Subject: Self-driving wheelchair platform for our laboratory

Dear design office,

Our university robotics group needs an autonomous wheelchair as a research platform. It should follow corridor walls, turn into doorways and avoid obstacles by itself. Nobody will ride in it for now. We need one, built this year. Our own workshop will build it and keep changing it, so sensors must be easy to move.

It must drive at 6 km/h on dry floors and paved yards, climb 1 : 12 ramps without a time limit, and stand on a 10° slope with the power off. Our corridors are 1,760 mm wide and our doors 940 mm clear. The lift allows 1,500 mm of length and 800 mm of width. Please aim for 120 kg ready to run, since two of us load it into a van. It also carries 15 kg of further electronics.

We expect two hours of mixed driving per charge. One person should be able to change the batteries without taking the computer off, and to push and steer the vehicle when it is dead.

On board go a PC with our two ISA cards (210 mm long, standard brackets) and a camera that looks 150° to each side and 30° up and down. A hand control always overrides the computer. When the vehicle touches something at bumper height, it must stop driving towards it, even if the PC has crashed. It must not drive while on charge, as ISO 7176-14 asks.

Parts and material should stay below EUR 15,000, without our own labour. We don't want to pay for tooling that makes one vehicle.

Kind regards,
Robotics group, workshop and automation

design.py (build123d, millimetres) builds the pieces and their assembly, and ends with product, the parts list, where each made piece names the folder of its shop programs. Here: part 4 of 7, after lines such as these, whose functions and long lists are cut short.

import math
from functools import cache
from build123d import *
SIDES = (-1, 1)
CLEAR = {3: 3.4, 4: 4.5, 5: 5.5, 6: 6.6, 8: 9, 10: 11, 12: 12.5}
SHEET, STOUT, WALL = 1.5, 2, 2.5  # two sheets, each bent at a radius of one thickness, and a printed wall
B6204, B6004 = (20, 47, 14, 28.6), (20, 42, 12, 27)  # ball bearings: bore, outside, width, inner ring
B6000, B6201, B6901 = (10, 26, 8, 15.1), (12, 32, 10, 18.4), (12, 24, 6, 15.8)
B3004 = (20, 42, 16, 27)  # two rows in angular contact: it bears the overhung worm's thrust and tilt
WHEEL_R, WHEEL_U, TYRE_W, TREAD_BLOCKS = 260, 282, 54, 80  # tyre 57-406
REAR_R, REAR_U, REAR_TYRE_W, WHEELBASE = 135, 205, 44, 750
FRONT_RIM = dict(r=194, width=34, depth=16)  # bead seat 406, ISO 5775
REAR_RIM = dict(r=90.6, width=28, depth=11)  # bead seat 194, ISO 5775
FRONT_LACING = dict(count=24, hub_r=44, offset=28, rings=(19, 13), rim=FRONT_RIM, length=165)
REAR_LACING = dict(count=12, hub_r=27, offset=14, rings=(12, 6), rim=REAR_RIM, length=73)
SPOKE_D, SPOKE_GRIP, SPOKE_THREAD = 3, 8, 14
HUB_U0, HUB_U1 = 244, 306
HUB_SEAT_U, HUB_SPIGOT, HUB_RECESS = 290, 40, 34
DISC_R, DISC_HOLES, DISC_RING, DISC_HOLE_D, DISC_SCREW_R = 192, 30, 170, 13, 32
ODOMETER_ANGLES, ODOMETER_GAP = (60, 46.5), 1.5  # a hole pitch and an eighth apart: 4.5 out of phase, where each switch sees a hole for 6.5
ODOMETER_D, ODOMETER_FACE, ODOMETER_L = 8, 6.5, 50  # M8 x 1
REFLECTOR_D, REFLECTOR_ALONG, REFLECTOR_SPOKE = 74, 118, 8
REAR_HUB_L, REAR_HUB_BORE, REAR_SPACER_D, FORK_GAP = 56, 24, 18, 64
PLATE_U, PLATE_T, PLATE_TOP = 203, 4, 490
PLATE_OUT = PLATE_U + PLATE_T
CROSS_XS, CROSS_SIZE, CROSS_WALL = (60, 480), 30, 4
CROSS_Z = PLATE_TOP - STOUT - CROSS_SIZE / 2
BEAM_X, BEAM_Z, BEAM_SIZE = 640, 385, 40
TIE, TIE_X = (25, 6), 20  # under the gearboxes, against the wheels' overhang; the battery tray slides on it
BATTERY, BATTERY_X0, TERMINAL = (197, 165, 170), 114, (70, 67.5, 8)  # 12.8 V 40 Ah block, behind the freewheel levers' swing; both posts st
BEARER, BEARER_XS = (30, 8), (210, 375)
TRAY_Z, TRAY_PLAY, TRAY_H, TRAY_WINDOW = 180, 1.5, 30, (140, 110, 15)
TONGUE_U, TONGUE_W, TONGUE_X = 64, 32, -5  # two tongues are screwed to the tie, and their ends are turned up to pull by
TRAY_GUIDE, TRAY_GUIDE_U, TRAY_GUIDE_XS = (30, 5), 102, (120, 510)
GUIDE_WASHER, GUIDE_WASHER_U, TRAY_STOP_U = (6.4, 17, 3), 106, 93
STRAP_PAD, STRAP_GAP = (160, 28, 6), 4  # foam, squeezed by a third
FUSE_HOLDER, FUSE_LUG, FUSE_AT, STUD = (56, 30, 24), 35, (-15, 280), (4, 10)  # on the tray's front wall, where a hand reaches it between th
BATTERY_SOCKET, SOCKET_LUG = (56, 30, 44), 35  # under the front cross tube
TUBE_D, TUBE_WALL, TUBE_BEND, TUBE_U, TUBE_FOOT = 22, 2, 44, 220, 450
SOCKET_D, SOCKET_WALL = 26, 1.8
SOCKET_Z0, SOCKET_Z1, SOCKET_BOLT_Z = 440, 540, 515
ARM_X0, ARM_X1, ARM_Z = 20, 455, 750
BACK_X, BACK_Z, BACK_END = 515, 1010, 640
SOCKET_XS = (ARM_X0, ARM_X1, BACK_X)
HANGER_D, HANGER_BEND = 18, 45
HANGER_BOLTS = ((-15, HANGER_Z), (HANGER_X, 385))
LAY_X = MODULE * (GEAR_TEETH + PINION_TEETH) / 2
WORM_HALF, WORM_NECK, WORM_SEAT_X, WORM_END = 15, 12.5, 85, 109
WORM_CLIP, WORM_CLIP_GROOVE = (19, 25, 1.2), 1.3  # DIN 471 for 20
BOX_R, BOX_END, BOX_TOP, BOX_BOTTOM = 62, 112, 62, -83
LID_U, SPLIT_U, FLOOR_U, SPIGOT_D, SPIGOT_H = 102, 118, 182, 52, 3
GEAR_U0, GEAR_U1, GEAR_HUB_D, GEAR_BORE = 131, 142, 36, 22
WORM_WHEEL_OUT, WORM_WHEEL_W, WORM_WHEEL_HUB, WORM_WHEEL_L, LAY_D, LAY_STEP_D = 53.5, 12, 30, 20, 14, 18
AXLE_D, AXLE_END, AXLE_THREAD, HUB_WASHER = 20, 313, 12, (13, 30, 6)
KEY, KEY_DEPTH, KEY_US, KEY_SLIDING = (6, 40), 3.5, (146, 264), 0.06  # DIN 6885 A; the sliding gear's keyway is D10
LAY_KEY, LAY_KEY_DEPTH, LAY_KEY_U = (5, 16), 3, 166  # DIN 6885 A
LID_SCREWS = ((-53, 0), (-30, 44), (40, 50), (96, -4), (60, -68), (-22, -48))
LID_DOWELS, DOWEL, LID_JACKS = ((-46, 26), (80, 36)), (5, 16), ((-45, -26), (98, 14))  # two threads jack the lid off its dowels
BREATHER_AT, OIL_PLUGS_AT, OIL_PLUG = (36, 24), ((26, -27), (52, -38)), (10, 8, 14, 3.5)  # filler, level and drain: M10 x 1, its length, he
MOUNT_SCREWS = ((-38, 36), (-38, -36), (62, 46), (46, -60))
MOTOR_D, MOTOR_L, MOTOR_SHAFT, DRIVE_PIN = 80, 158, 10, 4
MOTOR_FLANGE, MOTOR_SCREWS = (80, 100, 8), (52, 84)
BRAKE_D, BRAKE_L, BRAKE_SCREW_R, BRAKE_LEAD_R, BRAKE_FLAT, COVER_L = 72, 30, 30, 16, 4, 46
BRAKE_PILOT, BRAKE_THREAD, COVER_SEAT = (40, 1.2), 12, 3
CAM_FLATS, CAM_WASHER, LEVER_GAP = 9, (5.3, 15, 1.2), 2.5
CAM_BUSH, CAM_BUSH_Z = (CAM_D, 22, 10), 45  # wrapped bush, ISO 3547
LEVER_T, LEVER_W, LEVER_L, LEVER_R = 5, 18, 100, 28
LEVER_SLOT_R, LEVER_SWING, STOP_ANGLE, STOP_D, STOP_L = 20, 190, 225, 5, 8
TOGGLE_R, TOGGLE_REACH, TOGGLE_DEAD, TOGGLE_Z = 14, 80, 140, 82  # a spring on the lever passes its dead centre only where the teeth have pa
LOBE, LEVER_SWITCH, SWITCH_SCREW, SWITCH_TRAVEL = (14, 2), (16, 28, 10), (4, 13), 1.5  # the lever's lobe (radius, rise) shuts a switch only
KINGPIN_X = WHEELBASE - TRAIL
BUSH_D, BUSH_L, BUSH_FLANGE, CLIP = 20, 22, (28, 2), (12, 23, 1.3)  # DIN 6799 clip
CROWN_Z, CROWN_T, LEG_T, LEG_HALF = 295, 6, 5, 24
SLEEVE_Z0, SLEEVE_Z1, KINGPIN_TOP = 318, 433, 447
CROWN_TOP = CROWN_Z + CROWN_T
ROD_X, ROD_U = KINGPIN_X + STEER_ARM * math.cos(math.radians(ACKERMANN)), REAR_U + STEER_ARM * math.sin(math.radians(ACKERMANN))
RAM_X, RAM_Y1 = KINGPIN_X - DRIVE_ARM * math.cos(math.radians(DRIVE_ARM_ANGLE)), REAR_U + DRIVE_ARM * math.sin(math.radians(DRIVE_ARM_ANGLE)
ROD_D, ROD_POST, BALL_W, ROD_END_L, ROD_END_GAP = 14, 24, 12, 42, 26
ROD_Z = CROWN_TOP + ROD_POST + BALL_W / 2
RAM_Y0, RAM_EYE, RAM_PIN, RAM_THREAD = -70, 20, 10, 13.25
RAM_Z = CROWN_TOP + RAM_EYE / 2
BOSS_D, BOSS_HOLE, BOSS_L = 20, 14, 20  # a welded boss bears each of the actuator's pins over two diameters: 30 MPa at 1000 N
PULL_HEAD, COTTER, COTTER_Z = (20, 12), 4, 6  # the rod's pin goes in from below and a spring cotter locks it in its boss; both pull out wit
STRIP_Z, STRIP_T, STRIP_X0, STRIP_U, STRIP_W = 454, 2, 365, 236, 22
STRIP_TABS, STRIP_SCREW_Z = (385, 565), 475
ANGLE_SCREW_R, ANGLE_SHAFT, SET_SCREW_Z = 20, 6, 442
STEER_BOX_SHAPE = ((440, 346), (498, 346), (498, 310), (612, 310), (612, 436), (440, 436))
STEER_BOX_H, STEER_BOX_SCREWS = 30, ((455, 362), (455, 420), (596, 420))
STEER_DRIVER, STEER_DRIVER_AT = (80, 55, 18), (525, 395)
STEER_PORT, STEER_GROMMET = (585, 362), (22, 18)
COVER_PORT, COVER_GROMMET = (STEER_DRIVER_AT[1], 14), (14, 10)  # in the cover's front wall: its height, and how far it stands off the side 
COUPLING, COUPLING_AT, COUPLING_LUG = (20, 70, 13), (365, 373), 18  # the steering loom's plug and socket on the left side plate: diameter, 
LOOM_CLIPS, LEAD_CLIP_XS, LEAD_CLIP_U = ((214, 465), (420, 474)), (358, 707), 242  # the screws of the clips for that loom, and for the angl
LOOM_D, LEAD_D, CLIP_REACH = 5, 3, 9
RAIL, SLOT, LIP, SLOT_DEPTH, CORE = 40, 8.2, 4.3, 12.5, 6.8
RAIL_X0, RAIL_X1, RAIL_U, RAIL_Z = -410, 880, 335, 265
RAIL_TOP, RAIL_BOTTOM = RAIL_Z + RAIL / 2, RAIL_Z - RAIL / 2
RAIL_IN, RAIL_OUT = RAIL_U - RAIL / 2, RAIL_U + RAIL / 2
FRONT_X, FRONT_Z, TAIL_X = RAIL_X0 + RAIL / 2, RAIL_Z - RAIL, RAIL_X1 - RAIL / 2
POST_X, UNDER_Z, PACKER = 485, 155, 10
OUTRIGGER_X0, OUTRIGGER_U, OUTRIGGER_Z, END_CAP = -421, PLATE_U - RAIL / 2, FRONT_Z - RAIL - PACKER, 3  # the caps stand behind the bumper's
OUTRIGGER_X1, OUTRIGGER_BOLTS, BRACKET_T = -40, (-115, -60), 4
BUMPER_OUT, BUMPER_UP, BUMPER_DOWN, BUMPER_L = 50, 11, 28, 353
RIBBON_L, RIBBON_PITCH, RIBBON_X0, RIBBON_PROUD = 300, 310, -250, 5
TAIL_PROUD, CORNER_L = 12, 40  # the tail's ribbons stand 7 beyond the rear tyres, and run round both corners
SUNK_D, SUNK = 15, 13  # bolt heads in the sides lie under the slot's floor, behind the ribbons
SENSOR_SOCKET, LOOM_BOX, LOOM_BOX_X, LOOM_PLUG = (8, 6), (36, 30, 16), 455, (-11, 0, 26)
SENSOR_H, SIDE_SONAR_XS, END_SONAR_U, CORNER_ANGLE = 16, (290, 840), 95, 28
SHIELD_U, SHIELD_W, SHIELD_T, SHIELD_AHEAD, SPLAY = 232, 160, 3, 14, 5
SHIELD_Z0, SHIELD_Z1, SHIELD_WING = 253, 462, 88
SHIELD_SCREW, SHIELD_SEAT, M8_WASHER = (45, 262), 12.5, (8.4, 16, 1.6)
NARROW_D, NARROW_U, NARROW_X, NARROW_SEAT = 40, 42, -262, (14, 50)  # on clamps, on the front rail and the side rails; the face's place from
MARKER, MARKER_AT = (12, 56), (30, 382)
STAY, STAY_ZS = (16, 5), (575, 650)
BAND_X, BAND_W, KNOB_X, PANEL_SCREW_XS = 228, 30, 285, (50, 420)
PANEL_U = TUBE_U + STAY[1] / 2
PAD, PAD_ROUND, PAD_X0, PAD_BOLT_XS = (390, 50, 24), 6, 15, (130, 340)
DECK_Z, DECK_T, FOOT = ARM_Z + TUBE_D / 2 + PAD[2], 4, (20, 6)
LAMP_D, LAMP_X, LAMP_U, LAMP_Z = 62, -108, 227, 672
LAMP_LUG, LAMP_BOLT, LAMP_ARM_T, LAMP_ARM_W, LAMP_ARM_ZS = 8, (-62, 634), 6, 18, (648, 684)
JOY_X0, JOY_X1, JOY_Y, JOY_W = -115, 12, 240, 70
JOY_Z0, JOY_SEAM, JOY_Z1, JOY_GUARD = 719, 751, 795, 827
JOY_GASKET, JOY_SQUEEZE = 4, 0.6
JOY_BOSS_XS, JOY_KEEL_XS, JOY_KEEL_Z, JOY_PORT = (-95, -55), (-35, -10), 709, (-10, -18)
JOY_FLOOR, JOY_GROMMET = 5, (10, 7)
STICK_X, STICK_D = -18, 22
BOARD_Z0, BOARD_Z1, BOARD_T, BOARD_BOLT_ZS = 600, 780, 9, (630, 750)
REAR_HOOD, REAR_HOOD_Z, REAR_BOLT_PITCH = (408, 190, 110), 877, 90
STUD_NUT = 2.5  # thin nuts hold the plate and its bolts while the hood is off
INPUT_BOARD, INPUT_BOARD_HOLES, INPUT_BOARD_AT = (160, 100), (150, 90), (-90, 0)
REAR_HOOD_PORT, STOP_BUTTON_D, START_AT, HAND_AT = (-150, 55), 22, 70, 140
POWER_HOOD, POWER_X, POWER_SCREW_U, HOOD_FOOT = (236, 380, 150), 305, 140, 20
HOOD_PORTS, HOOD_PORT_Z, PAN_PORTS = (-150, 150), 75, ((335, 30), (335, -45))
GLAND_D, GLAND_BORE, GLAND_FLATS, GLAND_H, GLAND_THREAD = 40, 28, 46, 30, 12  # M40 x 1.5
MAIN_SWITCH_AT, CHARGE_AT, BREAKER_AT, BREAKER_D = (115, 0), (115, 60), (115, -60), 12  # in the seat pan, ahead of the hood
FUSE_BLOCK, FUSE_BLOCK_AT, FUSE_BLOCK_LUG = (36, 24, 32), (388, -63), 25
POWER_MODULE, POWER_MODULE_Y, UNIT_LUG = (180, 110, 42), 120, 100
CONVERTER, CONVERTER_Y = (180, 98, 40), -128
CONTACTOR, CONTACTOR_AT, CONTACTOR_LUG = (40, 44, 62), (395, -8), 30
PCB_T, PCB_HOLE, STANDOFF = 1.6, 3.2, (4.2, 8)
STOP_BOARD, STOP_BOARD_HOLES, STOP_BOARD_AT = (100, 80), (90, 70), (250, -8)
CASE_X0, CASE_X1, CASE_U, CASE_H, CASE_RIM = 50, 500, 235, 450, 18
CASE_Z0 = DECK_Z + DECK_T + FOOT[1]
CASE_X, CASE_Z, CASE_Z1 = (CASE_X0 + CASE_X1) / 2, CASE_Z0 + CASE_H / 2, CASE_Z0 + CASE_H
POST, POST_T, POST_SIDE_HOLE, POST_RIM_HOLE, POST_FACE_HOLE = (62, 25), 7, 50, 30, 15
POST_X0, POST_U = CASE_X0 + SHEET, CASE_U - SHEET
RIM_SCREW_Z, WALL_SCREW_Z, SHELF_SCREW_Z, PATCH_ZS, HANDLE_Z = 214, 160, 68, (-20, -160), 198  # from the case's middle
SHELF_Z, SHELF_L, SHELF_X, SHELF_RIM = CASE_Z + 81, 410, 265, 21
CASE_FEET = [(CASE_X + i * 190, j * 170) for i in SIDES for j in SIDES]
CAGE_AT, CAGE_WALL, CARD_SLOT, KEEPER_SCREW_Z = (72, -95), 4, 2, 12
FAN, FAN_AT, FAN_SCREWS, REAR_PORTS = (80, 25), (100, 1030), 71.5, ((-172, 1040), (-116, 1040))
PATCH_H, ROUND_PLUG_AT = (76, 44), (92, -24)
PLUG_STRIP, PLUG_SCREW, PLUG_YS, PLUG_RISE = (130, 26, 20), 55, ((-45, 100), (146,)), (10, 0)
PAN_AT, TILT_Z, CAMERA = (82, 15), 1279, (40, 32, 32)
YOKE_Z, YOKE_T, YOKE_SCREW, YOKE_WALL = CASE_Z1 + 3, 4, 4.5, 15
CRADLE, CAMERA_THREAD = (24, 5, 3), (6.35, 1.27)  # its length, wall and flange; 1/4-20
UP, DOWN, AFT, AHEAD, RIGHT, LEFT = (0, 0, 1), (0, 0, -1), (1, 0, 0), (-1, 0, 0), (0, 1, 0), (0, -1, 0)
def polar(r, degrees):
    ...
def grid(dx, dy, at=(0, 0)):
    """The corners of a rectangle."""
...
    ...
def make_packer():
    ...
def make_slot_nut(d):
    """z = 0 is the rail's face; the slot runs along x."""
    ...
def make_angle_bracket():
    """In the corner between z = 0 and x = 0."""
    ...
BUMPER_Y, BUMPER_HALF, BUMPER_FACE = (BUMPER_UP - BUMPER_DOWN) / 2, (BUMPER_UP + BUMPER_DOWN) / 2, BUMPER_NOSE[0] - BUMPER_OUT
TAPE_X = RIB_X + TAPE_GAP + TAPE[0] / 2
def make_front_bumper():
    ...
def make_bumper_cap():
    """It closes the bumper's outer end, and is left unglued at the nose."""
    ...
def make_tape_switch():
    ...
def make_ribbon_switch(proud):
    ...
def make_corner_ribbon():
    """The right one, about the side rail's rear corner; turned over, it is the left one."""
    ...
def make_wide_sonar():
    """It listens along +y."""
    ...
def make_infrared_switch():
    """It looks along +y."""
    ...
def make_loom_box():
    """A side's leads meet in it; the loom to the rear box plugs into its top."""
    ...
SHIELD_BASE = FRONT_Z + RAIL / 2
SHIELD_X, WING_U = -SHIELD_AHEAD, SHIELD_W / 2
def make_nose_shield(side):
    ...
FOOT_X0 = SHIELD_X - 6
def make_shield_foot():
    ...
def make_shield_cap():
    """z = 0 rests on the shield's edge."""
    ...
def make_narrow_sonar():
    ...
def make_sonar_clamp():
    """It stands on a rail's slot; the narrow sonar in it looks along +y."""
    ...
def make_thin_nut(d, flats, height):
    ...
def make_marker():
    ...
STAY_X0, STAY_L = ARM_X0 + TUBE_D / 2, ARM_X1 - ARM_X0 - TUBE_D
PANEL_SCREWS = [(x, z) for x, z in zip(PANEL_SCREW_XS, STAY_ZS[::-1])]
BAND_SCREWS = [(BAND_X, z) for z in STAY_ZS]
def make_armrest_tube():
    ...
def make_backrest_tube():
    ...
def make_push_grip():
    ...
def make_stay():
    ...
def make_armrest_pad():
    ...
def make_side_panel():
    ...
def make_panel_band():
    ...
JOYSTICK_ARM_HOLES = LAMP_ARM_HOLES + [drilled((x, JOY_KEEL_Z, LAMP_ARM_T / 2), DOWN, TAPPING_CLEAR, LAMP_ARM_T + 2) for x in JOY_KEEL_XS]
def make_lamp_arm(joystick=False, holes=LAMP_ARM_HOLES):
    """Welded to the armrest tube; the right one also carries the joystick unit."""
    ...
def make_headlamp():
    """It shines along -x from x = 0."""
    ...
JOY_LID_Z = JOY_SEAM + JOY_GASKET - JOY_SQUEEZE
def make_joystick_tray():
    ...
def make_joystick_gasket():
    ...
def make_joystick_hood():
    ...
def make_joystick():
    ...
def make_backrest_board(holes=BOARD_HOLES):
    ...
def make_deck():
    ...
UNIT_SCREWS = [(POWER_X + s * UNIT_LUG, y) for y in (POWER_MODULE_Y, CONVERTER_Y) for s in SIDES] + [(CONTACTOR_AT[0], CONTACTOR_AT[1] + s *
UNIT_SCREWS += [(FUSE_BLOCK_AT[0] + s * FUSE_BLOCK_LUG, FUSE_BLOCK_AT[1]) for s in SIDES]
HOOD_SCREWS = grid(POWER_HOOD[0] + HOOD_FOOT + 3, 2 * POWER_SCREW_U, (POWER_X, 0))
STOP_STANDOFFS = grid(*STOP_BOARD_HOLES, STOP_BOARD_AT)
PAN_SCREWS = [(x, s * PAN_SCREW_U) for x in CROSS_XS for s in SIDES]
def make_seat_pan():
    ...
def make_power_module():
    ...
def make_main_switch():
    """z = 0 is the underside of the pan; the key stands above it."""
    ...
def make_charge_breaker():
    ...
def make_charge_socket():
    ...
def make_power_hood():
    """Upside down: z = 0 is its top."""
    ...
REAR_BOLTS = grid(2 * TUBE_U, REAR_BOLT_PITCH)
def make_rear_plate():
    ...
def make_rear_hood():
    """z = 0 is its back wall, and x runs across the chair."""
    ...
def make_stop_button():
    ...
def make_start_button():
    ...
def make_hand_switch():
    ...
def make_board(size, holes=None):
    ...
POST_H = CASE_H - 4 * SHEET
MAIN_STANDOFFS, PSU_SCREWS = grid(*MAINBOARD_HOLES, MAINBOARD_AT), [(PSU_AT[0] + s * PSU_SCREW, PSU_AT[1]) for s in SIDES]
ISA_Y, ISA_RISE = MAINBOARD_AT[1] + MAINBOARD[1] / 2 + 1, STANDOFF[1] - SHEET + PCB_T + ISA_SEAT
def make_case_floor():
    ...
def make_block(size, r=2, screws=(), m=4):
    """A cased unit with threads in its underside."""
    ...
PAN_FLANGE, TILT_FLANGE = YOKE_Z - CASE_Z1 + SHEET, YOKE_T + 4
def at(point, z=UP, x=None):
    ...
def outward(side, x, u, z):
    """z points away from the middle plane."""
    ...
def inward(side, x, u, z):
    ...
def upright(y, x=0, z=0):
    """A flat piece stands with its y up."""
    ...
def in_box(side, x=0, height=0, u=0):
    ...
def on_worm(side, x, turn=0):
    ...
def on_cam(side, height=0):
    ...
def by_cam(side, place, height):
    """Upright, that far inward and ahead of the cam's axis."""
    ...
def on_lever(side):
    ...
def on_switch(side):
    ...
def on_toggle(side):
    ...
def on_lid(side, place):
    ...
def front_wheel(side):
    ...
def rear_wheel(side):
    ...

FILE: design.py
def along_spokes(lacing, wheel):
    """For each spoke of both wheels: its inner end, and its nipple's seat."""
    return [(wheel(s) * Plane(start - way * SPOKE_GRIP, z_dir=way).location, wheel(s) * Plane(start + way * run, z_dir=way).location) for s in SIDES for start, way, run in spoke_lines(**lacing)]


def reflector_place(side):
    start, way, _ = spoke_lines(**FRONT_LACING)[REFLECTOR_SPOKE - 1]
    return front_wheel(side) * Plane(start + way * REFLECTOR_ALONG, x_dir=way, z_dir=way.cross(Vector(UP).cross(way))).location


def on_shield(side):
    return Pos(FRONT_X, side * SHIELD_U, SHIELD_BASE) * Rot(0, 0, -side * SPLAY)


def narrow_places():
    return [p * Rot(0, 0, turn) * at((0, *NARROW_SEAT), RIGHT) for p, turn in NARROW_SEATS]


FRONT_SPOKES, REAR_SPOKES = along_spokes(FRONT_LACING, front_wheel), along_spokes(REAR_LACING, rear_wheel)
# Sensors on the rails: the slot nut's place, and the way that the sensor looks
WIDE_SONARS = [*[(at((x, s * RAIL_U, RAIL_TOP)), 90 - 90 * s) for s in SIDES for x in SIDE_SONAR_XS],
               *[(at((x, s * END_SONAR_U, z), UP, RIGHT), turn) for x, z, turn in ((FRONT_X, SHIELD_BASE, 0), (TAIL_X, RAIL_TOP, 180)) for s in SIDES]]
INFRAREDS = [*[(at((FRONT_X + 5, s * RAIL_U, RAIL_TOP)), 90 - s * CORNER_ANGLE) for s in SIDES], *[(at((TAIL_X - 25, s * RAIL_U, RAIL_BOTTOM), DOWN), -90 - s * CORNER_ANGLE) for s in SIDES],
             (at((FRONT_X, 0, SHIELD_BASE), UP, RIGHT), 0), (at((TAIL_X, 0, RAIL_TOP), UP, RIGHT), 180)]
NARROW_SEATS = [p for s in SIDES for p in ((at((FRONT_X, s * NARROW_U, SHIELD_BASE), UP, RIGHT), 0), (at((NARROW_X, s * RAIL_U, RAIL_TOP)), 90 - 90 * s))]
# Angle brackets: at the nose, at the posts, and on the side plates
BRACKETS = [p for s in SIDES for p in (at((FRONT_X + RAIL / 2, s * RAIL_U, RAIL_BOTTOM), DOWN), at((POST_X - RAIL / 2, s * RAIL_U, RAIL_BOTTOM), DOWN, AHEAD), at((POST_X, s * PLATE_OUT, UNDER_Z + RAIL / 2), UP, (0, s, 0)))]
BRACKET_FACES = [p * face for p in BRACKETS for face in (Pos(RAIL / 2, 0, 0), at((0, 0, RAIL / 2), AFT))]
SLOT_FACES = [face for k, face in enumerate(BRACKET_FACES) if k % 6 != 5]  # the sixth lies on the side plate
BRACKET_NUTS = [face * Rot(0, 0, 90 * (k % 5 == 3)) for k, face in enumerate(SLOT_FACES)]
RIBBON_XS = [RIBBON_X0 + k * RIBBON_PITCH for k in range(4)]
RIBBONS = [at((x - RIBBON_L / 2, s * RAIL_OUT, RAIL_Z), AFT, (0, -s, 0)) for s in SIDES for x in RIBBON_XS]
LOOM_BOXES = [Pos(LOOM_BOX_X, s * RAIL_U, RAIL_TOP) for s in SIDES]
SENSOR_SEATS = [p for p, _ in WIDE_SONARS + INFRAREDS] + LOOM_BOXES
BUMPERS = [at((RAIL_X0, y, FRONT_Z), LEFT) for y in (BUMPER_L - RAIL_OUT, RAIL_OUT)]
ON_ODOMETER = [(s, x, WHEEL_R + z) for s in SIDES for x, z in (polar(DISC_RING, a) for a in ODOMETER_ANGLES)]
ODOMETERS = [outward(s, x, HUB_U0 - SHEET - ODOMETER_GAP, z) for s, x, z in ON_ODOMETER]
TERMINAL_Z = TRAY_Z + STOUT + BATTERY[2] + TERMINAL[2]
# The batteries stand with their posts toward each other: the left two are linked through the fuse, and the right two lead to the plug
TERMINALS = [(x + way * TERMINAL[0], s * TERMINAL[1]) for x, way in zip(BATTERY_XS, (1, -1)) for s in SIDES]
BOOT_TURNS = (-90, -90, -120, -60)  # from -y to where each lead leaves
FUSE_SEAT, PLUG_SEAT = at((TRAY_X0, *FUSE_AT), AHEAD, UP), at((CROSS_XS[0], 0, CROSS_Z - CROSS_SIZE / 2), DOWN, LEFT)
GUIDE_TOP = TRAY_Z + GUIDE_WASHER[2] + TRAY_GUIDE[1]
STEER_WALL, PAN_Z = upright(-PLATE_OUT), PLATE_TOP - STOUT

REAR_WALL = at((BACK_X + TUBE_D / 2, 0, REAR_HOOD_Z), AFT, RIGHT)
REAR_BACK = REAR_WALL * at((0, 0, STOUT + STUD_NUT + REAR_HOOD[2]), DOWN)
CASE_BACK = at((CASE_X1 - 2 * SHEET - POST_T, 0, CASE_Z), AFT, RIGHT)
PATCH_BARS = [at((POST_X0 - STOUT, 0, CASE_Z + z), AFT, RIGHT) for z in PATCH_ZS]
PLUGS = [bar * at((y, rise, 0), DOWN) for bar, ys, rise in zip(PATCH_BARS, PLUG_YS, PLUG_RISE) for y in ys]
MAINBOARD_Z, ISA_Z = CASE_Z0 + STANDOFF[1], CASE_Z0 + SHEET + ISA_RISE
CAGE = Pos(*CAGE_AT, SHELF_Z)
TILT_FACE = at((PAN_AT[0], PAN_AT[1] + YOKE_WALL, TILT_Z), LEFT)
CAMERA_AT = (PAN_AT[0], PAN_AT[1] + YOKE_WALL - TILT_FLANGE - CRADLE[1] - CAMERA[1] / 2, TILT_Z)
CORNERS = [(i, j) for i in SIDES for j in SIDES]
# Cable glands: the outer face and the thickness of each wall
GLANDS = [*[(at((POWER_X + POWER_HOOD[0] / 2, y, PLATE_TOP + HOOD_PORT_Z), AFT), SHEET) for y in HOOD_PORTS],
          *[(REAR_BACK * at((REAR_HOOD_PORT[0], s * REAR_HOOD[1] / 2, REAR_HOOD_PORT[1]), (0, s, 0)), SHEET) for s in SIDES],
          *[(CASE_BACK * Pos(y, z - CASE_Z, SHEET), SHEET) for y, z in REAR_PORTS], *[(at((*p, PAN_Z), DOWN), STOUT) for p in PAN_PORTS]]


def post_place(i, j):
    """The corner post at the front or back (i), on side j."""
    return at((CASE_X + i * (CASE_X - POST_X0), j * POST_U, CASE_Z - i * j * POST_H / 2), (0, 0, i * j), (-i, 0, 0))


def copies(piece, places):
    return [place * piece for place in places]


def pair(piece, place, *args):
    """One on each side."""
    return [place(side, *args) * piece for side in SIDES]


if __name__ == "__main__":
    assembly = Compound(children=[
        *copies(make_side_plate(), [upright(-PLATE_U), upright(PLATE_OUT)]),  # Side plate
        *copies(make_bearer(), [upright(PLATE_U, x, TRAY_Z - BEARER[1] / 2) for x in BEARER_XS]),  # Bearer
        *copies(make_cross_tube(), [upright(PLATE_U, x, CROSS_Z) for x in CROSS_XS]),  # Cross tube
        upright(PLATE_U, BEAM_X, BEAM_Z) * make_rear_beam(),  # Rear beam-1
        upright(PLATE_U, TIE_X, TRAY_Z - TIE[1] / 2) * make_axle_tie(),  # Axle tie-1
        *copies(make_gusset(), [at((0, 0, BEAM_Z + k * (BEAM_SIZE + PLATE_T) / 2), (0, 0, s)) for s, k in CORNERS]),  # Gusset
        Pos(BEAM_X, RAM_Y0, STIRRUP_Z) * make_stirrup(),  # Stirrup-1
        *copies(make_kingpin_sleeve(), [Pos(KINGPIN_X, s * REAR_U, SLEEVE_Z0) for s in SIDES]),  # Kingpin sleeve
        *copies(make_socket(), [Pos(x, s * TUBE_U, SOCKET_Z0) for s in SIDES for x in SOCKET_XS]),  # Socket
        *copies(make_legrest_hanger(), [Pos(0, s * (PLATE_U - HANGER_D / 2), 0) for s in SIDES]),  # Legrest hanger
        *copies(make_button_screw(6, 30), [outward(s, x, PLATE_OUT, z) for s in SIDES for x, z in HANGER_BOLTS]),  # Hanger screw
        *copies(make_nut(6), [inward(s, x, PLATE_U - HANGER_D, z) for s in SIDES for x, z in HANGER_BOLTS]),  # Hanger nut
        *copies(make_tube_plug(HANGER_D, STOUT), [at((x, s * (PLATE_U - HANGER_D / 2), z), way) for s in SIDES for (x, z), way in zip(HANGER_PATH[::2], (AHEAD, UP))]),  # Hanger plug

        in_box(-1) * make_gear_housing(-1),  # Left gear housing-1
        in_box(1) * make_gear_housing(1),  # Right gear housing-1
        in_box(-1) * make_gear_lid(-1),  # Left gear lid-1
        in_box(1) * make_gear_lid(1),  # Right gear lid-1
        *copies(make_dowel(*DOWEL), [in_box(s, *p, SPLIT_U - DOWEL[1] / 2) for s in SIDES for p in LID_DOWELS]),  # Lid dowel
        *copies(make_cap_screw(5, 25), [inward(s, x, LID_U, WHEEL_R + z) for s in SIDES for x, z in LID_SCREWS]),  # Lid screw
        *pair(make_breather(), on_lid, BREATHER_AT),  # Breather
        *copies(make_oil_plug(), [on_lid(s, p) for s in SIDES for p in OIL_PLUGS_AT]),  # Oil plug
        *copies(make_cap_screw(8, 20), [in_box(s, *p, PLATE_OUT) for s in SIDES for p in MOUNT_SCREWS]),  # Gearbox screw
        *pair(make_outer_ring(B6204), in_box, 0, 0, FLOOR_U),  # Wheel bearing outer
        *pair(make_inner_ring(B6204), in_box, 0, 0, FLOOR_U),  # Wheel bearing inner
        *pair(make_outer_ring(B6004), in_box, 0, 0, SPLIT_U - B6004[2]),  # Lid bearing outer
        *pair(make_inner_ring(B6004), in_box, 0, 0, SPLIT_U - B6004[2]),  # Lid bearing inner
        *copies(make_outer_ring(B6000), [in_box(s, LAY_X, 0, u) for s in SIDES for u in (FLOOR_U, SPLIT_U - B6000[2])]),  # Pinion bearing outer
        *copies(make_inner_ring(B6000), [in_box(s, LAY_X, 0, u) for s in SIDES for u in (FLOOR_U, SPLIT_U - B6000[2])]),  # Pinion bearing inner
        *pair(make_outer_ring(B3004), on_worm, WORM_SEAT_X),  # Worm bearing outer
        *pair(make_inner_ring(B3004), on_worm, WORM_SEAT_X),  # Worm bearing inner
        *pair(make_output_shaft(), in_box),  # Output shaft
        *copies(make_key(*KEY), [in_box(s, bed, 0, u) for s in SIDES for bed, u in zip(KEY_BEDS, KEY_US)]),  # Shaft key
        *pair(make_output_gear(), in_box),  # Output gear
        *pair(make_mesh_spring(), in_box, 0, 0, GEAR_U1),  # Mesh spring
        *pair(make_pinion_shaft(), in_box, LAY_X),  # Pinion shaft
        *pair(make_key(*LAY_KEY), in_box, LAY_X + LAY_D / 2 - LAY_KEY_DEPTH, 0, LAY_KEY_U),  # Worm wheel key
        *pair(make_worm_wheel(), in_box, LAY_X, 0, WORM_WHEEL_U),  # Worm wheel
        *pair(make_worm(), on_worm, LAY_X),  # Worm
        *pair(make_clip(*WORM_CLIP, 2), on_worm, WORM_SEAT_X - WORM_CLIP[2]),  # Worm clip
        *pair(make_shaft_seal(), in_box, 0, 0, SEAL_U),  # Shaft seal
        *pair(make_seal_sleeve(), in_box, 0, 0, FLOOR_U + B6204[2]),  # Seal sleeve
        *pair(make_release_cam(), on_cam),  # Release cam
        *pair(make_cam_bush(), on_cam, CAM_BUSH_Z),  # Cam bush
        *pair(make_outer_ring(B6901), on_cam, CAM_SHOULDER),  # Cam bearing outer
        *pair(make_inner_ring(B6901), on_cam, CAM_SHOULDER),  # Cam bearing inner
        *pair(make_release_lever(), on_lever),  # Release lever
        *pair(make_ring(*CAM_WASHER), on_cam, LEVER_Z + LEVER_T),  # Lever washer
        *pair(make_button_screw(5, 10), on_cam, LEVER_Z + LEVER_T + CAM_WASHER[2]),  # Lever screw
        *pair(make_shoulder_screw(STOP_D, STOP_L, 4, 8, 9, 4), by_cam, STOP_AT, BOX_TOP),  # Lever stop
        *pair(make_knob(24, 30, 5, 6), by_cam, (0, LEVER_L), LEVER_Z + LEVER_T),  # Lever knob
        *pair(make_spring_post(LEVER_Z + LEVER_T), by_cam, (-TOGGLE_R, 0), LEVER_Z + LEVER_T),  # Lever post
        *pair(make_spring_post(BOX_TOP), by_cam, TOGGLE_AT, BOX_TOP),  # Spring post
        *pair(make_lever_spring(), on_toggle),  # Lever spring
        *pair(make_lever_switch(), on_switch),  # Lever switch
        *pair(at((SWITCH_FACE - LEVER_R - LOBE[1], 0, 0), AFT) * make_switch_plunger(), on_switch),  # Switch plunger
        *copies(make_button_screw(3, 16), [by_cam(s, p, BOX_TOP + LEVER_SWITCH[2]) for s in SIDES for p in SWITCH_SCREWS]),  # Switch screw
        *pair(make_motor_case(), on_worm, BOX_END),  # Motor case
        *pair(make_armature(), on_worm, BOX_END),  # Armature
        *copies(make_cap_screw(6, 20), [on_worm(s, BOX_END + MOTOR_FLANGE[2]) * Pos(*p) for s in SIDES for p in grid(*MOTOR_SCREWS[::-1])]),  # Motor screw
        *pair(make_brake(), on_worm, BOX_END + MOTOR_L),  # Brake
        *pair(make_brake_disc(), on_worm, BOX_END + MOTOR_L),  # Brake disc
        *pair(make_brake_cover(), on_worm, BOX_END + MOTOR_L),  # Brake cover
        *copies(make_cap_screw(4, 40), [on_worm(s, BOX_END + MOTOR_L + BRAKE_L) * Pos(*p) for s in SIDES for p in BRAKE_SCREWS]),  # Brake screw
        *copies(make_button_screw(3, 10), [on_worm(s, BOX_END + MOTOR_L + BRAKE_L + COVER_SEAT) * Pos(*p) for s in SIDES for p in COVER_SCREWS]),  # Brake cover screw
        *copies(make_odometer_switch(), ODOMETERS),  # Odometer switch
        *copies(make_nut(ODOMETER_D, 4), [outward(s, x, PLATE_OUT, z) for s, x, z in ON_ODOMETER]),  # Odometer nut

        *pair(make_drive_hub(), front_wheel),  # Drive hub
        *pair(make_rim(FRONT_LACING), front_wheel),  # Drive rim
        *pair(make_tyre(WHEEL_R, TYRE_W, FRONT_RIM, TREAD_BLOCKS), front_wheel),  # Drive tyre
        *copies(make_spoke(FRONT_LACING), [p for p, _ in FRONT_SPOKES]),  # Drive spoke
        *copies(make_nipple(), [p for _, p in FRONT_SPOKES]),  # Drive nipple
        *copies(make_valve(FRONT_RIM), [front_wheel(s) * valve_seat(FRONT_LACING).location for s in SIDES]),  # Drive valve
        *pair(make_odometer_disc(), in_box, 0, 0, HUB_U0 - SHEET),  # Odometer disc
        *copies(make_button_screw(5, 10), [front_wheel(s) * at((*p, HUB_Z0 - SHEET), DOWN) for s in SIDES for p in DISC_SCREWS]),  # Disc screw
        *pair(make_reflector(), reflector_place),  # Spoke reflector
        *pair(make_ring(*HUB_WASHER), in_box, 0, 0, HUB_SEAT_U),  # Hub washer
        *pair(make_nut(12), in_box, 0, 0, HUB_SEAT_U + HUB_WASHER[2]),  # Hub nut

        *copies(make_kingpin_bush(), [at((KINGPIN_X, s * REAR_U, z), way) for s in SIDES for z, way in ((SLEEVE_Z0, UP), (SLEEVE_Z1, DOWN))]),  # Kingpin bush
        *copies(make_kingpin(), [Pos(KINGPIN_X, s * REAR_U, 0) for s in SIDES]),  # Kingpin
        *copies(make_clip(*CLIP, 0.87 * CLIP[0]), [Pos(KINGPIN_X, s * REAR_U, CLIP_Z + 0.05) for s in SIDES]),  # Kingpin clip
        *copies(make_fork_crown(), [at((KINGPIN_X, s * REAR_U, CROWN_Z + CROWN_T / 2), (0, 0, s)) for s in SIDES]),  # Fork crown
        *copies(make_fork_leg(), [upright(s * REAR_U + i * (FORK_GAP + LEG_T) / 2, KINGPIN_X) for s, i in CORNERS]),  # Fork leg
        *pair(make_rear_hub(), rear_wheel),  # Rear hub
        *pair(make_rim(REAR_LACING), rear_wheel),  # Rear rim
        *pair(make_tyre(REAR_R, REAR_TYRE_W, REAR_RIM), rear_wheel),  # Rear tyre
        *copies(make_spoke(REAR_LACING), [p for p, _ in REAR_SPOKES]),  # Rear spoke
        *copies(make_nipple(), [p for _, p in REAR_SPOKES]),  # Rear nipple
        *copies(make_valve(REAR_RIM), [rear_wheel(s) * valve_seat(REAR_LACING).location for s in SIDES]),  # Rear valve
        *copies(make_outer_ring(B6201), [rear_wheel(s) * Pos(0, 0, z) for s in SIDES for z in (-REAR_HALF, REAR_SEAT)]),  # Rear bearing outer
        *copies(make_inner_ring(B6201), [rear_wheel(s) * Pos(0, 0, z) for s in SIDES for z in (-REAR_HALF, REAR_SEAT)]),  # Rear bearing inner
        *pair(Pos(0, 0, -REAR_SEAT) * make_hub_spacer(), rear_wheel),  # Hub spacer
        *copies(make_axle_spacer(), [rear_wheel(s) * Pos(0, 0, z) for s in SIDES for z in (-FORK_GAP / 2, REAR_HALF)]),  # Axle spacer
        *pair(Pos(0, 0, FORK_GAP / 2 + LEG_T) * make_hex_bolt(12, 90), rear_wheel),  # Rear axle
        *pair(make_nut(12), inward, WHEELBASE, REAR_U - FORK_GAP / 2 - LEG_T, REAR_R),  # Rear axle nut
        upright(TRACK_ROD_L / 2, ROD_X, ROD_Z) * make_track_rod(),  # Track rod-1
        *copies(make_rod_end(), [at((ROD_X, s * ROD_U, ROD_Z), UP, (0, -s, 0)) for s in SIDES]),  # Rod end
        *copies(make_rod_ball(), [Pos(ROD_X, s * ROD_U, ROD_Z) for s in SIDES]),  # Rod ball
        *pair(make_nut(8, 4), outward, ROD_X, TRACK_ROD_L / 2, ROD_Z),  # Toe nut
        *copies(make_rod_spacer(), [Pos(ROD_X, s * ROD_U, CROWN_TOP) for s in SIDES]),  # Rod spacer
        *copies(make_button_screw(8, 55), [at((ROD_X, s * ROD_U, CROWN_Z), DOWN) for s in SIDES]),  # Rod bolt
        *copies(make_nut(8), [Pos(ROD_X, s * ROD_U, ROD_Z + BALL_W / 2) for s in SIDES]),  # Rod nut
        Pos(RAM_X, RAM_Y0, RAM_Z) * make_actuator_case(),  # Actuator case-1
        Pos(RAM_X, RAM_Y1, RAM_Z) * make_actuator_rod(),  # Actuator rod-1
        *copies(make_pin_boss(), [at((RAM_X, RAM_Y0, EYE_TOP + BOSS_L), DOWN), Pos(RAM_X, RAM_Y1, CROWN_TOP - BOSS_L)]),  # Pin boss
        at((RAM_X, RAM_Y0, EYE_TOP + BOSS_L), DOWN) * make_shoulder_screw(RAM_PIN, RAM_EYE + BOSS_L, 8, RAM_THREAD, 16, 7),  # Actuator pin-1
        Pos(RAM_X, RAM_Y0, EYE_TOP + BOSS_L) * make_ring(*M8_WASHER),  # Actuator washer-1
        Pos(RAM_X, RAM_Y0, EYE_TOP + BOSS_L + M8_WASHER[2]) * make_nut(8),  # Actuator nut-1
        at((RAM_X, RAM_Y1, CROWN_TOP - BOSS_L), DOWN) * make_steering_pin(),  # Steering pin-1
        at((RAM_X, RAM_Y1, CROWN_TOP - BOSS_L + COTTER_Z), DOWN, LEFT) * make_spring_cotter(),  # Spring cotter-1
        Pos(0, 0, STRIP_Z) * make_sensor_strip(),  # Sensor strip-1
        *copies(make_button_screw(4, 8), [outward(-1, x, PLATE_OUT + STRIP_T, STRIP_SCREW_Z) for x in STRIP_TABS]),  # Strip screw
        Pos(KINGPIN_X, -REAR_U, STRIP_Z + STRIP_T) * make_angle_sensor(),  # Angle sensor-1
        Pos(KINGPIN_X, -REAR_U, KINGPIN_TOP - 8) * make_angle_shaft(),  # Angle sensor shaft-1
        *copies(make_button_screw(3, 8), [at((KINGPIN_X + x, y - REAR_U, STRIP_Z), DOWN) for x, y in ANGLE_SCREWS]),  # Angle sensor screw
        at((KINGPIN_X + ANGLE_SHAFT / 2, -REAR_U, SET_SCREW_Z), AFT) * Pos(0, 0, 5) * make_turned(steps((4, -5, 0, 0.45, 0))),  # Angle set screw-1
        STEER_WALL * Pos(*STEER_DRIVER_AT) * make_unit(STEER_DRIVER, STEER_DRIVER[0] / 2 + 5, 5),  # Steering driver-1
        *copies(make_button_screw(4, 8), [STEER_WALL * Pos(STEER_DRIVER_AT[0] + s * (STEER_DRIVER[0] / 2 + 5), STEER_DRIVER_AT[1], STOUT) for s in SIDES]),  # Driver screw
        STEER_WALL * Pos(*STEER_PORT, -PLATE_T) * make_grommet(PLATE_T, *STEER_GROMMET),  # Plate grommet-1
        STEER_WALL * at((STEER_BOX_SHAPE[0][0], *COVER_PORT), AFT) * make_grommet(WALL, *COVER_GROMMET),  # Cover grommet-1
        STEER_WALL * make_steering_cover(),  # Steering cover-1
        *copies(make_cap_screw(4, 30), [STEER_WALL * Pos(*p, STEER_BOX_H - 4) for p in STEER_BOX_SCREWS]),  # Steering cover screw
        STEER_WALL * Pos(*COUPLING_AT) * make_loom_coupling(),  # Loom coupling-1
        STEER_WALL * Pos(COUPLING_AT[0], COUPLING_AT[1] - COUPLING_LUG, STOUT) * make_button_screw(4, 8),  # Coupling screw-1
        *copies(make_cable_clip(LOOM_D), [STEER_WALL * Pos(*p) for p in LOOM_CLIPS]),  # Loom clip
        *copies(make_button_screw(4, 8), [STEER_WALL * Pos(*p, STOUT) for p in LOOM_CLIPS]),  # Loom clip screw
        *copies(make_cable_clip(LEAD_D), [at((x, -LEAD_CLIP_U, STRIP_Z + STRIP_T), UP, AHEAD) for x in LEAD_CLIP_XS]),  # Lead clip
        *copies(make_tapping_screw(6.5), [Pos(x, -LEAD_CLIP_U, STRIP_Z + STRIP_T + STOUT) for x in LEAD_CLIP_XS]),  # Lead clip screw

        *copies(make_ring(*GUIDE_WASHER), [Pos(x, s * GUIDE_WASHER_U, TRAY_Z) for s in SIDES for x in BEARER_XS]),  # Guide washer
        *copies(make_tray_guide(), [at((TRAY_GUIDE_XS[0], s * TRAY_GUIDE_U, GUIDE_TOP - TRAY_GUIDE[1] / 2), AFT, (0, s, 0)) for s in SIDES]),  # Tray guide
        *copies(make_button_screw(6, 16), [Pos(x, s * GUIDE_WASHER_U, GUIDE_TOP) for s in SIDES for x in BEARER_XS]),  # Tray guide screw
        *copies(make_button_screw(6, 8), [Pos(TRAY_STOP_X, s * TRAY_STOP_U, GUIDE_TOP) for s in SIDES]),  # Tray stop
        Pos(0, 0, TRAY_Z) * make_battery_tray(),  # Battery tray-1
        *copies(make_button_screw(6, 8), [Pos(TIE_X, s * TONGUE_U, TRAY_Z + STOUT) for s in SIDES]),  # Tray screw
        *copies(make_battery(), [at((x, 0, TRAY_Z + STOUT), UP, way) for x, way in zip(BATTERY_XS, (AFT, AHEAD))]),  # Battery
        *copies(make_block(STRAP_PAD), [at((x, 0, TRAY_Z + STRAP_H), DOWN) for x in BATTERY_XS]),  # Battery pad
        at((STRAP_X0, 0, TRAY_Z + STRAP_H), AFT) * make_battery_strap(),  # Battery strap-1
        at((STRAP_SCREW_X, 0, TRAY_Z + STRAP_H - STOUT), DOWN) * make_clinch_nut(6),  # Strap nut-1
        Pos(STRAP_SCREW_X, 0, TRAY_Z + STRAP_H + STOUT) * make_button_screw(6, 10),  # Strap screw-1
        FUSE_SEAT * make_unit(FUSE_HOLDER, FUSE_LUG),  # Main fuse-1
        *copies(make_clinch_stud(), [at((TRAY_X0 + STOUT, *p), AHEAD) for p in FUSE_STUDS]),  # Fuse stud
        *copies(make_nut(STUD[0]), [at((TRAY_X0 - STOUT, *p), AHEAD) for p in FUSE_STUDS]),  # Fuse nut
        *copies(make_button_screw(6, 12), [Pos(*p, TERMINAL_Z) for p in TERMINALS]),  # Terminal screw
        *copies(make_terminal_boot(), [Pos(*p, TERMINAL_Z - TERMINAL[2]) * Rot(0, 0, turn) for p, turn in zip(TERMINALS, BOOT_TURNS)]),  # Terminal boot
        PLUG_SEAT * make_battery_socket(),  # Battery socket-1
        PLUG_SEAT * make_battery_plug(),  # Battery plug-1
        *copies(make_button_screw(4, 8), [PLUG_SEAT * Pos(s * SOCKET_LUG, 0, STOUT) for s in SIDES]),  # Battery socket screw
        Pos(0, 0, PAN_Z) * make_seat_pan(),  # Seat pan-1
        *copies(make_button_screw(4, 8), [Pos(*p, PLATE_TOP) for p in PAN_SCREWS]),  # Pan screw
        *copies(make_clinch_nut(4), [at((*p, PAN_Z), DOWN) for p in UNIT_SCREWS + HOOD_SCREWS]),  # Clinch nut
        Pos(*MAIN_SWITCH_AT, PAN_Z) * make_main_switch(),  # Main switch-1
        Pos(*CHARGE_AT, PLATE_TOP) * make_charge_socket(),  # Charge socket-1
        Pos(*BREAKER_AT, PAN_Z) * make_charge_breaker(),  # Charge breaker-1
        Pos(*BREAKER_AT, PLATE_TOP) * make_nut(BREAKER_D, 6),  # Breaker nut-1
        Pos(*FUSE_BLOCK_AT, PLATE_TOP) * make_unit(FUSE_BLOCK, FUSE_BLOCK_LUG),  # Fuse block-1
        Pos(POWER_X, POWER_MODULE_Y, PLATE_TOP) * make_power_module(),  # Power module-1
        Pos(POWER_X, CONVERTER_Y, PLATE_TOP) * make_unit(CONVERTER, UNIT_LUG, 8),  # Converter-1
        at((*CONTACTOR_AT, PLATE_TOP), UP, RIGHT) * make_unit(CONTACTOR, CONTACTOR_LUG),  # Contactor-1
        *copies(make_button_screw(4, 8), [Pos(*p, PLATE_TOP + STOUT) for p in UNIT_SCREWS]),  # Unit screw
        Pos(*STOP_BOARD_AT, PAN_Z + STANDOFF[1]) * make_board(STOP_BOARD, STOP_BOARD_HOLES),  # Stop board-1

        REAR_WALL * Pos(*INPUT_BOARD_AT, STANDOFF[1]) * make_board(INPUT_BOARD, INPUT_BOARD_HOLES),  # Input board-1
        *copies(make_ring(3, *STANDOFF), STANDOFFS := [*[Pos(*p, PAN_Z) for p in STOP_STANDOFFS], *[REAR_WALL * Pos(*p) for p in grid(*INPUT_BOARD_HOLES, INPUT_BOARD_AT)], *[Pos(*p, CASE_Z0) for p in MAIN_STANDOFFS]]),  # Standoff
        *copies(make_button_screw(3, 6), [p * Pos(0, 0, STANDOFF[1] + PCB_T) for p in STANDOFFS]),  # Board screw
        at((POWER_X, 0, PLATE_TOP + POWER_HOOD[2]), DOWN) * make_power_hood(),  # Power hood-1
        *copies(make_button_screw(4, 8), [Pos(*p, PLATE_TOP + SHEET) for p in HOOD_SCREWS]),  # Hood screw
        *copies(make_gland(), [p for p, _ in GLANDS]),  # Cable gland
        *copies(make_thin_nut(GLAND_D, GLAND_FLATS, 6), [p * Pos(0, 0, -t - 6) for p, t in GLANDS]),  # Gland nut

        *copies(make_profile("side"), [at((RAIL_X0, s * RAIL_U, RAIL_Z), AFT, (0, -s, 0)) for s in SIDES]),  # Side rail
        upright(RAIL_OUT, FRONT_X, FRONT_Z) * make_profile("front"),  # Front rail-1
        *copies(make_profile("cross"), [upright(RAIL_IN, POST_X, UNDER_Z), upright(RAIL_IN, TAIL_X, RAIL_Z)]),  # Cross rail
        *copies(make_profile("post"), [at((POST_X, s * RAIL_U, UNDER_Z - RAIL / 2), UP, (-s, 0, 0)) for s in SIDES]),  # Rail post
        *copies(make_profile("outrigger"), [at((OUTRIGGER_X0, s * OUTRIGGER_U, OUTRIGGER_Z), AFT) for s in SIDES]),  # Outrigger
        *copies(make_end_cap(), [at((OUTRIGGER_X0, s * OUTRIGGER_U, OUTRIGGER_Z), AFT) for s in SIDES]),  # Outrigger cap
        *copies(make_end_cap(), [at((RAIL_X0, s * RAIL_U, RAIL_Z), AFT) for s in SIDES]),  # Rail cap
        *copies(make_packer(), [Pos(FRONT_X, s * OUTRIGGER_U, OUTRIGGER_Z + RAIL / 2) for s in SIDES]),  # Packer
        *copies(make_button_screw(8, 60), [p for s in SIDES for p in (Pos(POST_X, s * RAIL_U, RAIL_TOP), at((FRONT_X, s * OUTRIGGER_U, OUTRIGGER_Z - RAIL / 2), DOWN))]),  # Rail bolt
        *copies(make_button_screw(8, 45), [outward(s, x, RAIL_OUT - SUNK, z) for s in SIDES for x, z in ((POST_X, UNDER_Z), (TAIL_X, RAIL_Z))]),  # Sunk bolt
        *copies(make_slot_nut(8), [at((FRONT_X, s * OUTRIGGER_U, FRONT_Z - RAIL / 2), DOWN, RIGHT) for s in SIDES]),  # Packer nut
        *copies(make_slot_nut(8), [outward(s, x, PLATE_U, OUTRIGGER_Z) for s in SIDES for x in OUTRIGGER_BOLTS]),  # Outrigger nut
        *copies(make_button_screw(8, 16), [outward(s, x, PLATE_OUT, OUTRIGGER_Z) for s in SIDES for x in OUTRIGGER_BOLTS]),  # Outrigger screw
        *copies(make_angle_bracket(), BRACKETS),  # Angle bracket
        *copies(make_button_screw(8, 16), [p * Pos(0, 0, BRACKET_T) for p in SLOT_FACES]),  # Bracket screw
        *pair(make_button_screw(8, 20), outward, POST_X, PLATE_OUT + BRACKET_T, UNDER_Z + RAIL),  # Plate bolt
        *pair(make_nut(8), inward, POST_X, PLATE_U, UNDER_Z + RAIL),  # Plate nut
        *copies(make_slot_nut(8), BRACKET_NUTS),  # Bracket nut
        *copies(make_front_bumper(), BUMPERS),  # Front bumper
        *copies(make_tape_switch(), [p * Pos(TAPE_X, BUMPER_Y, 3) for p in BUMPERS]),  # Tape switch
        *pair(make_bumper_cap(), outward, RAIL_X0 + BUMPER_FACE / 2, RAIL_OUT, FRONT_Z + BUMPER_Y),  # Bumper cap
        *copies(make_ribbon_switch(RIBBON_PROUD), RIBBONS),  # Ribbon switch
        *copies(make_ribbon_switch(TAIL_PROUD), [at((RAIL_X1, y, RAIL_Z), RIGHT, AHEAD) for y in (-RIBBON_L - 5, 5)]),  # Tail ribbon
        *copies(make_corner_ribbon(), [at((RAIL_X1, s * RAIL_OUT, RAIL_Z), (0, 0, s)) for s in SIDES]),  # Corner ribbon
        *copies(make_wide_sonar(), [p * Rot(0, 0, turn) for p, turn in WIDE_SONARS]),  # Wide sonar
        *copies(make_infrared_switch(), [p * Rot(0, 0, turn) for p, turn in INFRAREDS]),  # Infrared switch
        *copies(make_loom_box(), LOOM_BOXES),  # Loom box
        *copies(make_slot_nut(4), SENSOR_SEATS),  # Sensor nut
        *copies(make_button_screw(4, 25), [p * Pos(0, 0, SENSOR_H) for p in SENSOR_SEATS]),  # Sensor screw
        on_shield(-1) * make_nose_shield(-1),  # Left nose shield-1
        on_shield(1) * make_nose_shield(1),  # Right nose shield-1
        *pair(make_shield_foot(), on_shield),  # Shield foot
        *pair(Pos(SHIELD_X + SHIELD_T / 2, 0, SHIELD_Z1 - SHIELD_BASE) * make_shield_cap(), on_shield),  # Shield cap
        *copies(make_tapping_screw(19), [on_shield(s) * at((FOOT_X0, i * SHIELD_SCREW[0], SHIELD_SCREW[1] - SHIELD_BASE), AHEAD) for s, i in CORNERS]),  # Shield screw
        *pair(Pos(0, 0, SHIELD_SEAT) * make_ring(*M8_WASHER), on_shield),  # Shield washer
        *pair(Pos(0, 0, SHIELD_SEAT + M8_WASHER[2]) * make_button_screw(8, 25), on_shield),  # Shield bolt
        *copies(make_slot_nut(8), [at((FRONT_X, s * SHIELD_U, SHIELD_BASE), UP, RIGHT) for s in SIDES]),  # Shield nut
        *copies(make_narrow_sonar(), narrow_places()),  # Narrow sonar
        *copies(make_thin_nut(NARROW_D, 46, 6), [p * Pos(0, 0, -SHIELD_T - 6) for p in narrow_places()]),  # Sonar nut
        *copies(make_sonar_clamp(), [p * Rot(0, 0, turn) for p, turn in NARROW_SEATS]),  # Sonar clamp
        *copies(make_slot_nut(4), [p for p, _ in NARROW_SEATS]),  # Clamp nut
        *copies(make_button_screw(4, 12), [p * Pos(0, 0, SHIELD_T) for p, _ in NARROW_SEATS]),  # Clamp screw
        *copies(make_marker(), [on_shield(s) * outward(s, SHIELD_X + MARKER_AT[0], WING_U, MARKER_AT[1] - SHIELD_BASE) for s in SIDES]),  # Side marker

        *copies(make_armrest_tube(), [Pos(0, s * TUBE_U, 0) for s in SIDES]),  # Armrest tube
        *copies(make_stay(), [at((STAY_X0, s * TUBE_U, z), AFT, UP) for s in SIDES for z in STAY_ZS]),  # Armrest stay
        *copies(make_backrest_tube(), [Pos(0, s * TUBE_U, 0) for s in SIDES]),  # Backrest tube
        *copies(make_tube_plug(TUBE_D, TUBE_WALL), [Pos(x, s * TUBE_U, TUBE_FOOT) for s in SIDES for x in SOCKET_XS]),  # Tube plug
        *copies(make_push_grip(), [at((BACK_END, s * TUBE_U, BACK_Z), AFT) for s in SIDES]),  # Push grip
        *copies(make_button_screw(6, 35), [outward(s, x, TUBE_U + SOCKET_D / 2, SOCKET_BOLT_Z) for s in SIDES for x in SOCKET_XS]),  # Socket bolt
        *copies(make_nut(6), [inward(s, x, TUBE_U - SOCKET_D / 2, SOCKET_BOLT_Z) for s in SIDES for x in SOCKET_XS[1:]]),  # Socket nut
        *pair(make_knob_nut(), inward, ARM_X0, TUBE_U - SOCKET_D / 2, SOCKET_BOLT_Z),  # Socket knob
        *copies(make_side_panel(), [upright(s * (PANEL_U + STOUT / 2)) for s in SIDES]),  # Side panel
        *copies(make_panel_band(), [upright(s * (PANEL_U + 1.5 * STOUT)) for s in SIDES]),  # Panel band
        *copies(make_button_screw(5, 8), [outward(s, x, PANEL_U + STOUT, z) for s in SIDES for x, z in PANEL_SCREWS]),  # Panel screw
        *copies(make_button_screw(5, 10), [outward(s, x, PANEL_U + 2 * STOUT, z) for s in SIDES for x, z in BAND_SCREWS]),  # Band screw
        *pair(make_knob(32, 18, 5, 10), outward, KNOB_X, PANEL_U + STOUT, STAY_ZS[1]),  # Panel knob
        upright(-TUBE_U - (TUBE_D + LAMP_ARM_T) / 2) * make_lamp_arm(),  # Lamp arm-1
        upright(TUBE_U + (TUBE_D + LAMP_ARM_T) / 2) * make_lamp_arm(True, JOYSTICK_ARM_HOLES),  # Joystick arm-1
        *copies(make_headlamp(), [Pos(LAMP_X, s * LAMP_U, LAMP_Z) for s in SIDES]),  # Headlamp
        *pair(make_button_screw(5, 12), outward, LAMP_BOLT[0], LAMP_U + LAMP_LUG / 2 + LAMP_ARM_T, LAMP_BOLT[1]),  # Lamp screw
        Pos(0, JOY_Y, 0) * make_joystick_tray(),  # Joystick tray-1
        Pos(0, JOY_Y, JOY_SEAM - JOY_SQUEEZE / 2) * make_joystick_gasket(),  # Joystick gasket-1
        Pos(0, JOY_Y, 0) * make_joystick_hood(),  # Joystick hood-1
        Pos(STICK_X, JOY_Y, JOY_Z1) * make_joystick(),  # Joystick-1
        Pos(JOY_PORT[0], JOY_Y + JOY_PORT[1], JOY_Z0) * make_grommet(JOY_FLOOR, *JOY_GROMMET),  # Joystick grommet-1
        *copies(make_tapping_screw(13), [at((x, JOY_Y, JOY_LID_Z - 4), DOWN) for x in JOY_BOSS_XS]),  # Joystick screw
        *copies(make_tapping_screw(19), [inward(1, x, TUBE_U + TUBE_D / 2, JOY_KEEL_Z) for x in JOY_KEEL_XS]),  # Keel screw
        *copies(make_thin_nut(STICK_D, 27, 5), [Pos(STICK_X, JOY_Y, JOY_Z1 - WALL - 5), REAR_BACK * Pos(0, 0, SHEET), PATCH_BARS[0] * Pos(*ROUND_PLUG_AT, STOUT), Pos(*MAIN_SWITCH_AT, PLATE_TOP), Pos(*CHARGE_AT, PAN_Z - 5),
                                                REAR_BACK * Pos(START_AT, 0, SHEET), REAR_BACK * Pos(HAND_AT, 0, SHEET)]),  # Panel nut
        *copies(make_armrest_pad(), [at((PAD_X0, s * TUBE_U, DECK_Z - PAD[2] / 2), AFT) for s in SIDES]),  # Armrest pad
        Pos(0, 0, DECK_Z) * make_deck(),  # Deck-1
        *copies(make_button_screw(6, 60), [Pos(x, s * TUBE_U, DECK_Z + DECK_T) for s in SIDES for x in PAD_BOLT_XS]),  # Deck bolt
        *copies(make_nut(6), [at((x, s * TUBE_U, ARM_Z - TUBE_D / 2), DOWN) for s in SIDES for x in PAD_BOLT_XS]),  # Deck nut
        at((BACK_X - TUBE_D / 2, 0, (BOARD_Z0 + BOARD_Z1) / 2), AHEAD) * make_backrest_board(),  # Backrest board-1
        *copies(make_button_screw(5, 40), [at((BACK_X - TUBE_D / 2 - BOARD_T, s * TUBE_U, z), AHEAD) for s in SIDES for z in BOARD_BOLT_ZS]),  # Backrest bolt
        *copies(make_nut(5), [at((BACK_X + TUBE_D / 2, s * TUBE_U, z), AFT) for s in SIDES for z in BOARD_BOLT_ZS]),  # Backrest nut
        REAR_WALL * make_rear_plate(),  # Rear plate-1
        REAR_BACK * make_rear_hood(),  # Rear hood-1
        *copies(make_button_screw(5, 40), [REAR_WALL * at((*p, -TUBE_D), DOWN) for p in REAR_BOLTS]),  # Rear box bolt
        *copies(make_nut(5, STUD_NUT), [REAR_WALL * Pos(*p, STOUT) for p in REAR_BOLTS]),  # Rear plate nut
        *copies(make_nut(5), [REAR_WALL * Pos(*p, STOUT + STUD_NUT + SHEET) for p in REAR_BOLTS]),  # Rear box nut
        REAR_BACK * Rot(180, 0, 0) * make_stop_button(),  # Stop button-1
        REAR_BACK * Pos(START_AT, 0, 0) * Rot(180, 0, 0) * make_start_button(),  # Start button-1
        REAR_BACK * Pos(HAND_AT, 0, 0) * Rot(180, 0, 0) * make_hand_switch(),  # Hand switch-1

        *copies(make_ring(CLEAR[6], *FOOT), [Pos(*p, DECK_Z + DECK_T) for p in CASE_FEET]),  # Case foot
        Pos(CASE_X, 0, CASE_Z0) * make_case_floor(),  # Case floor-1
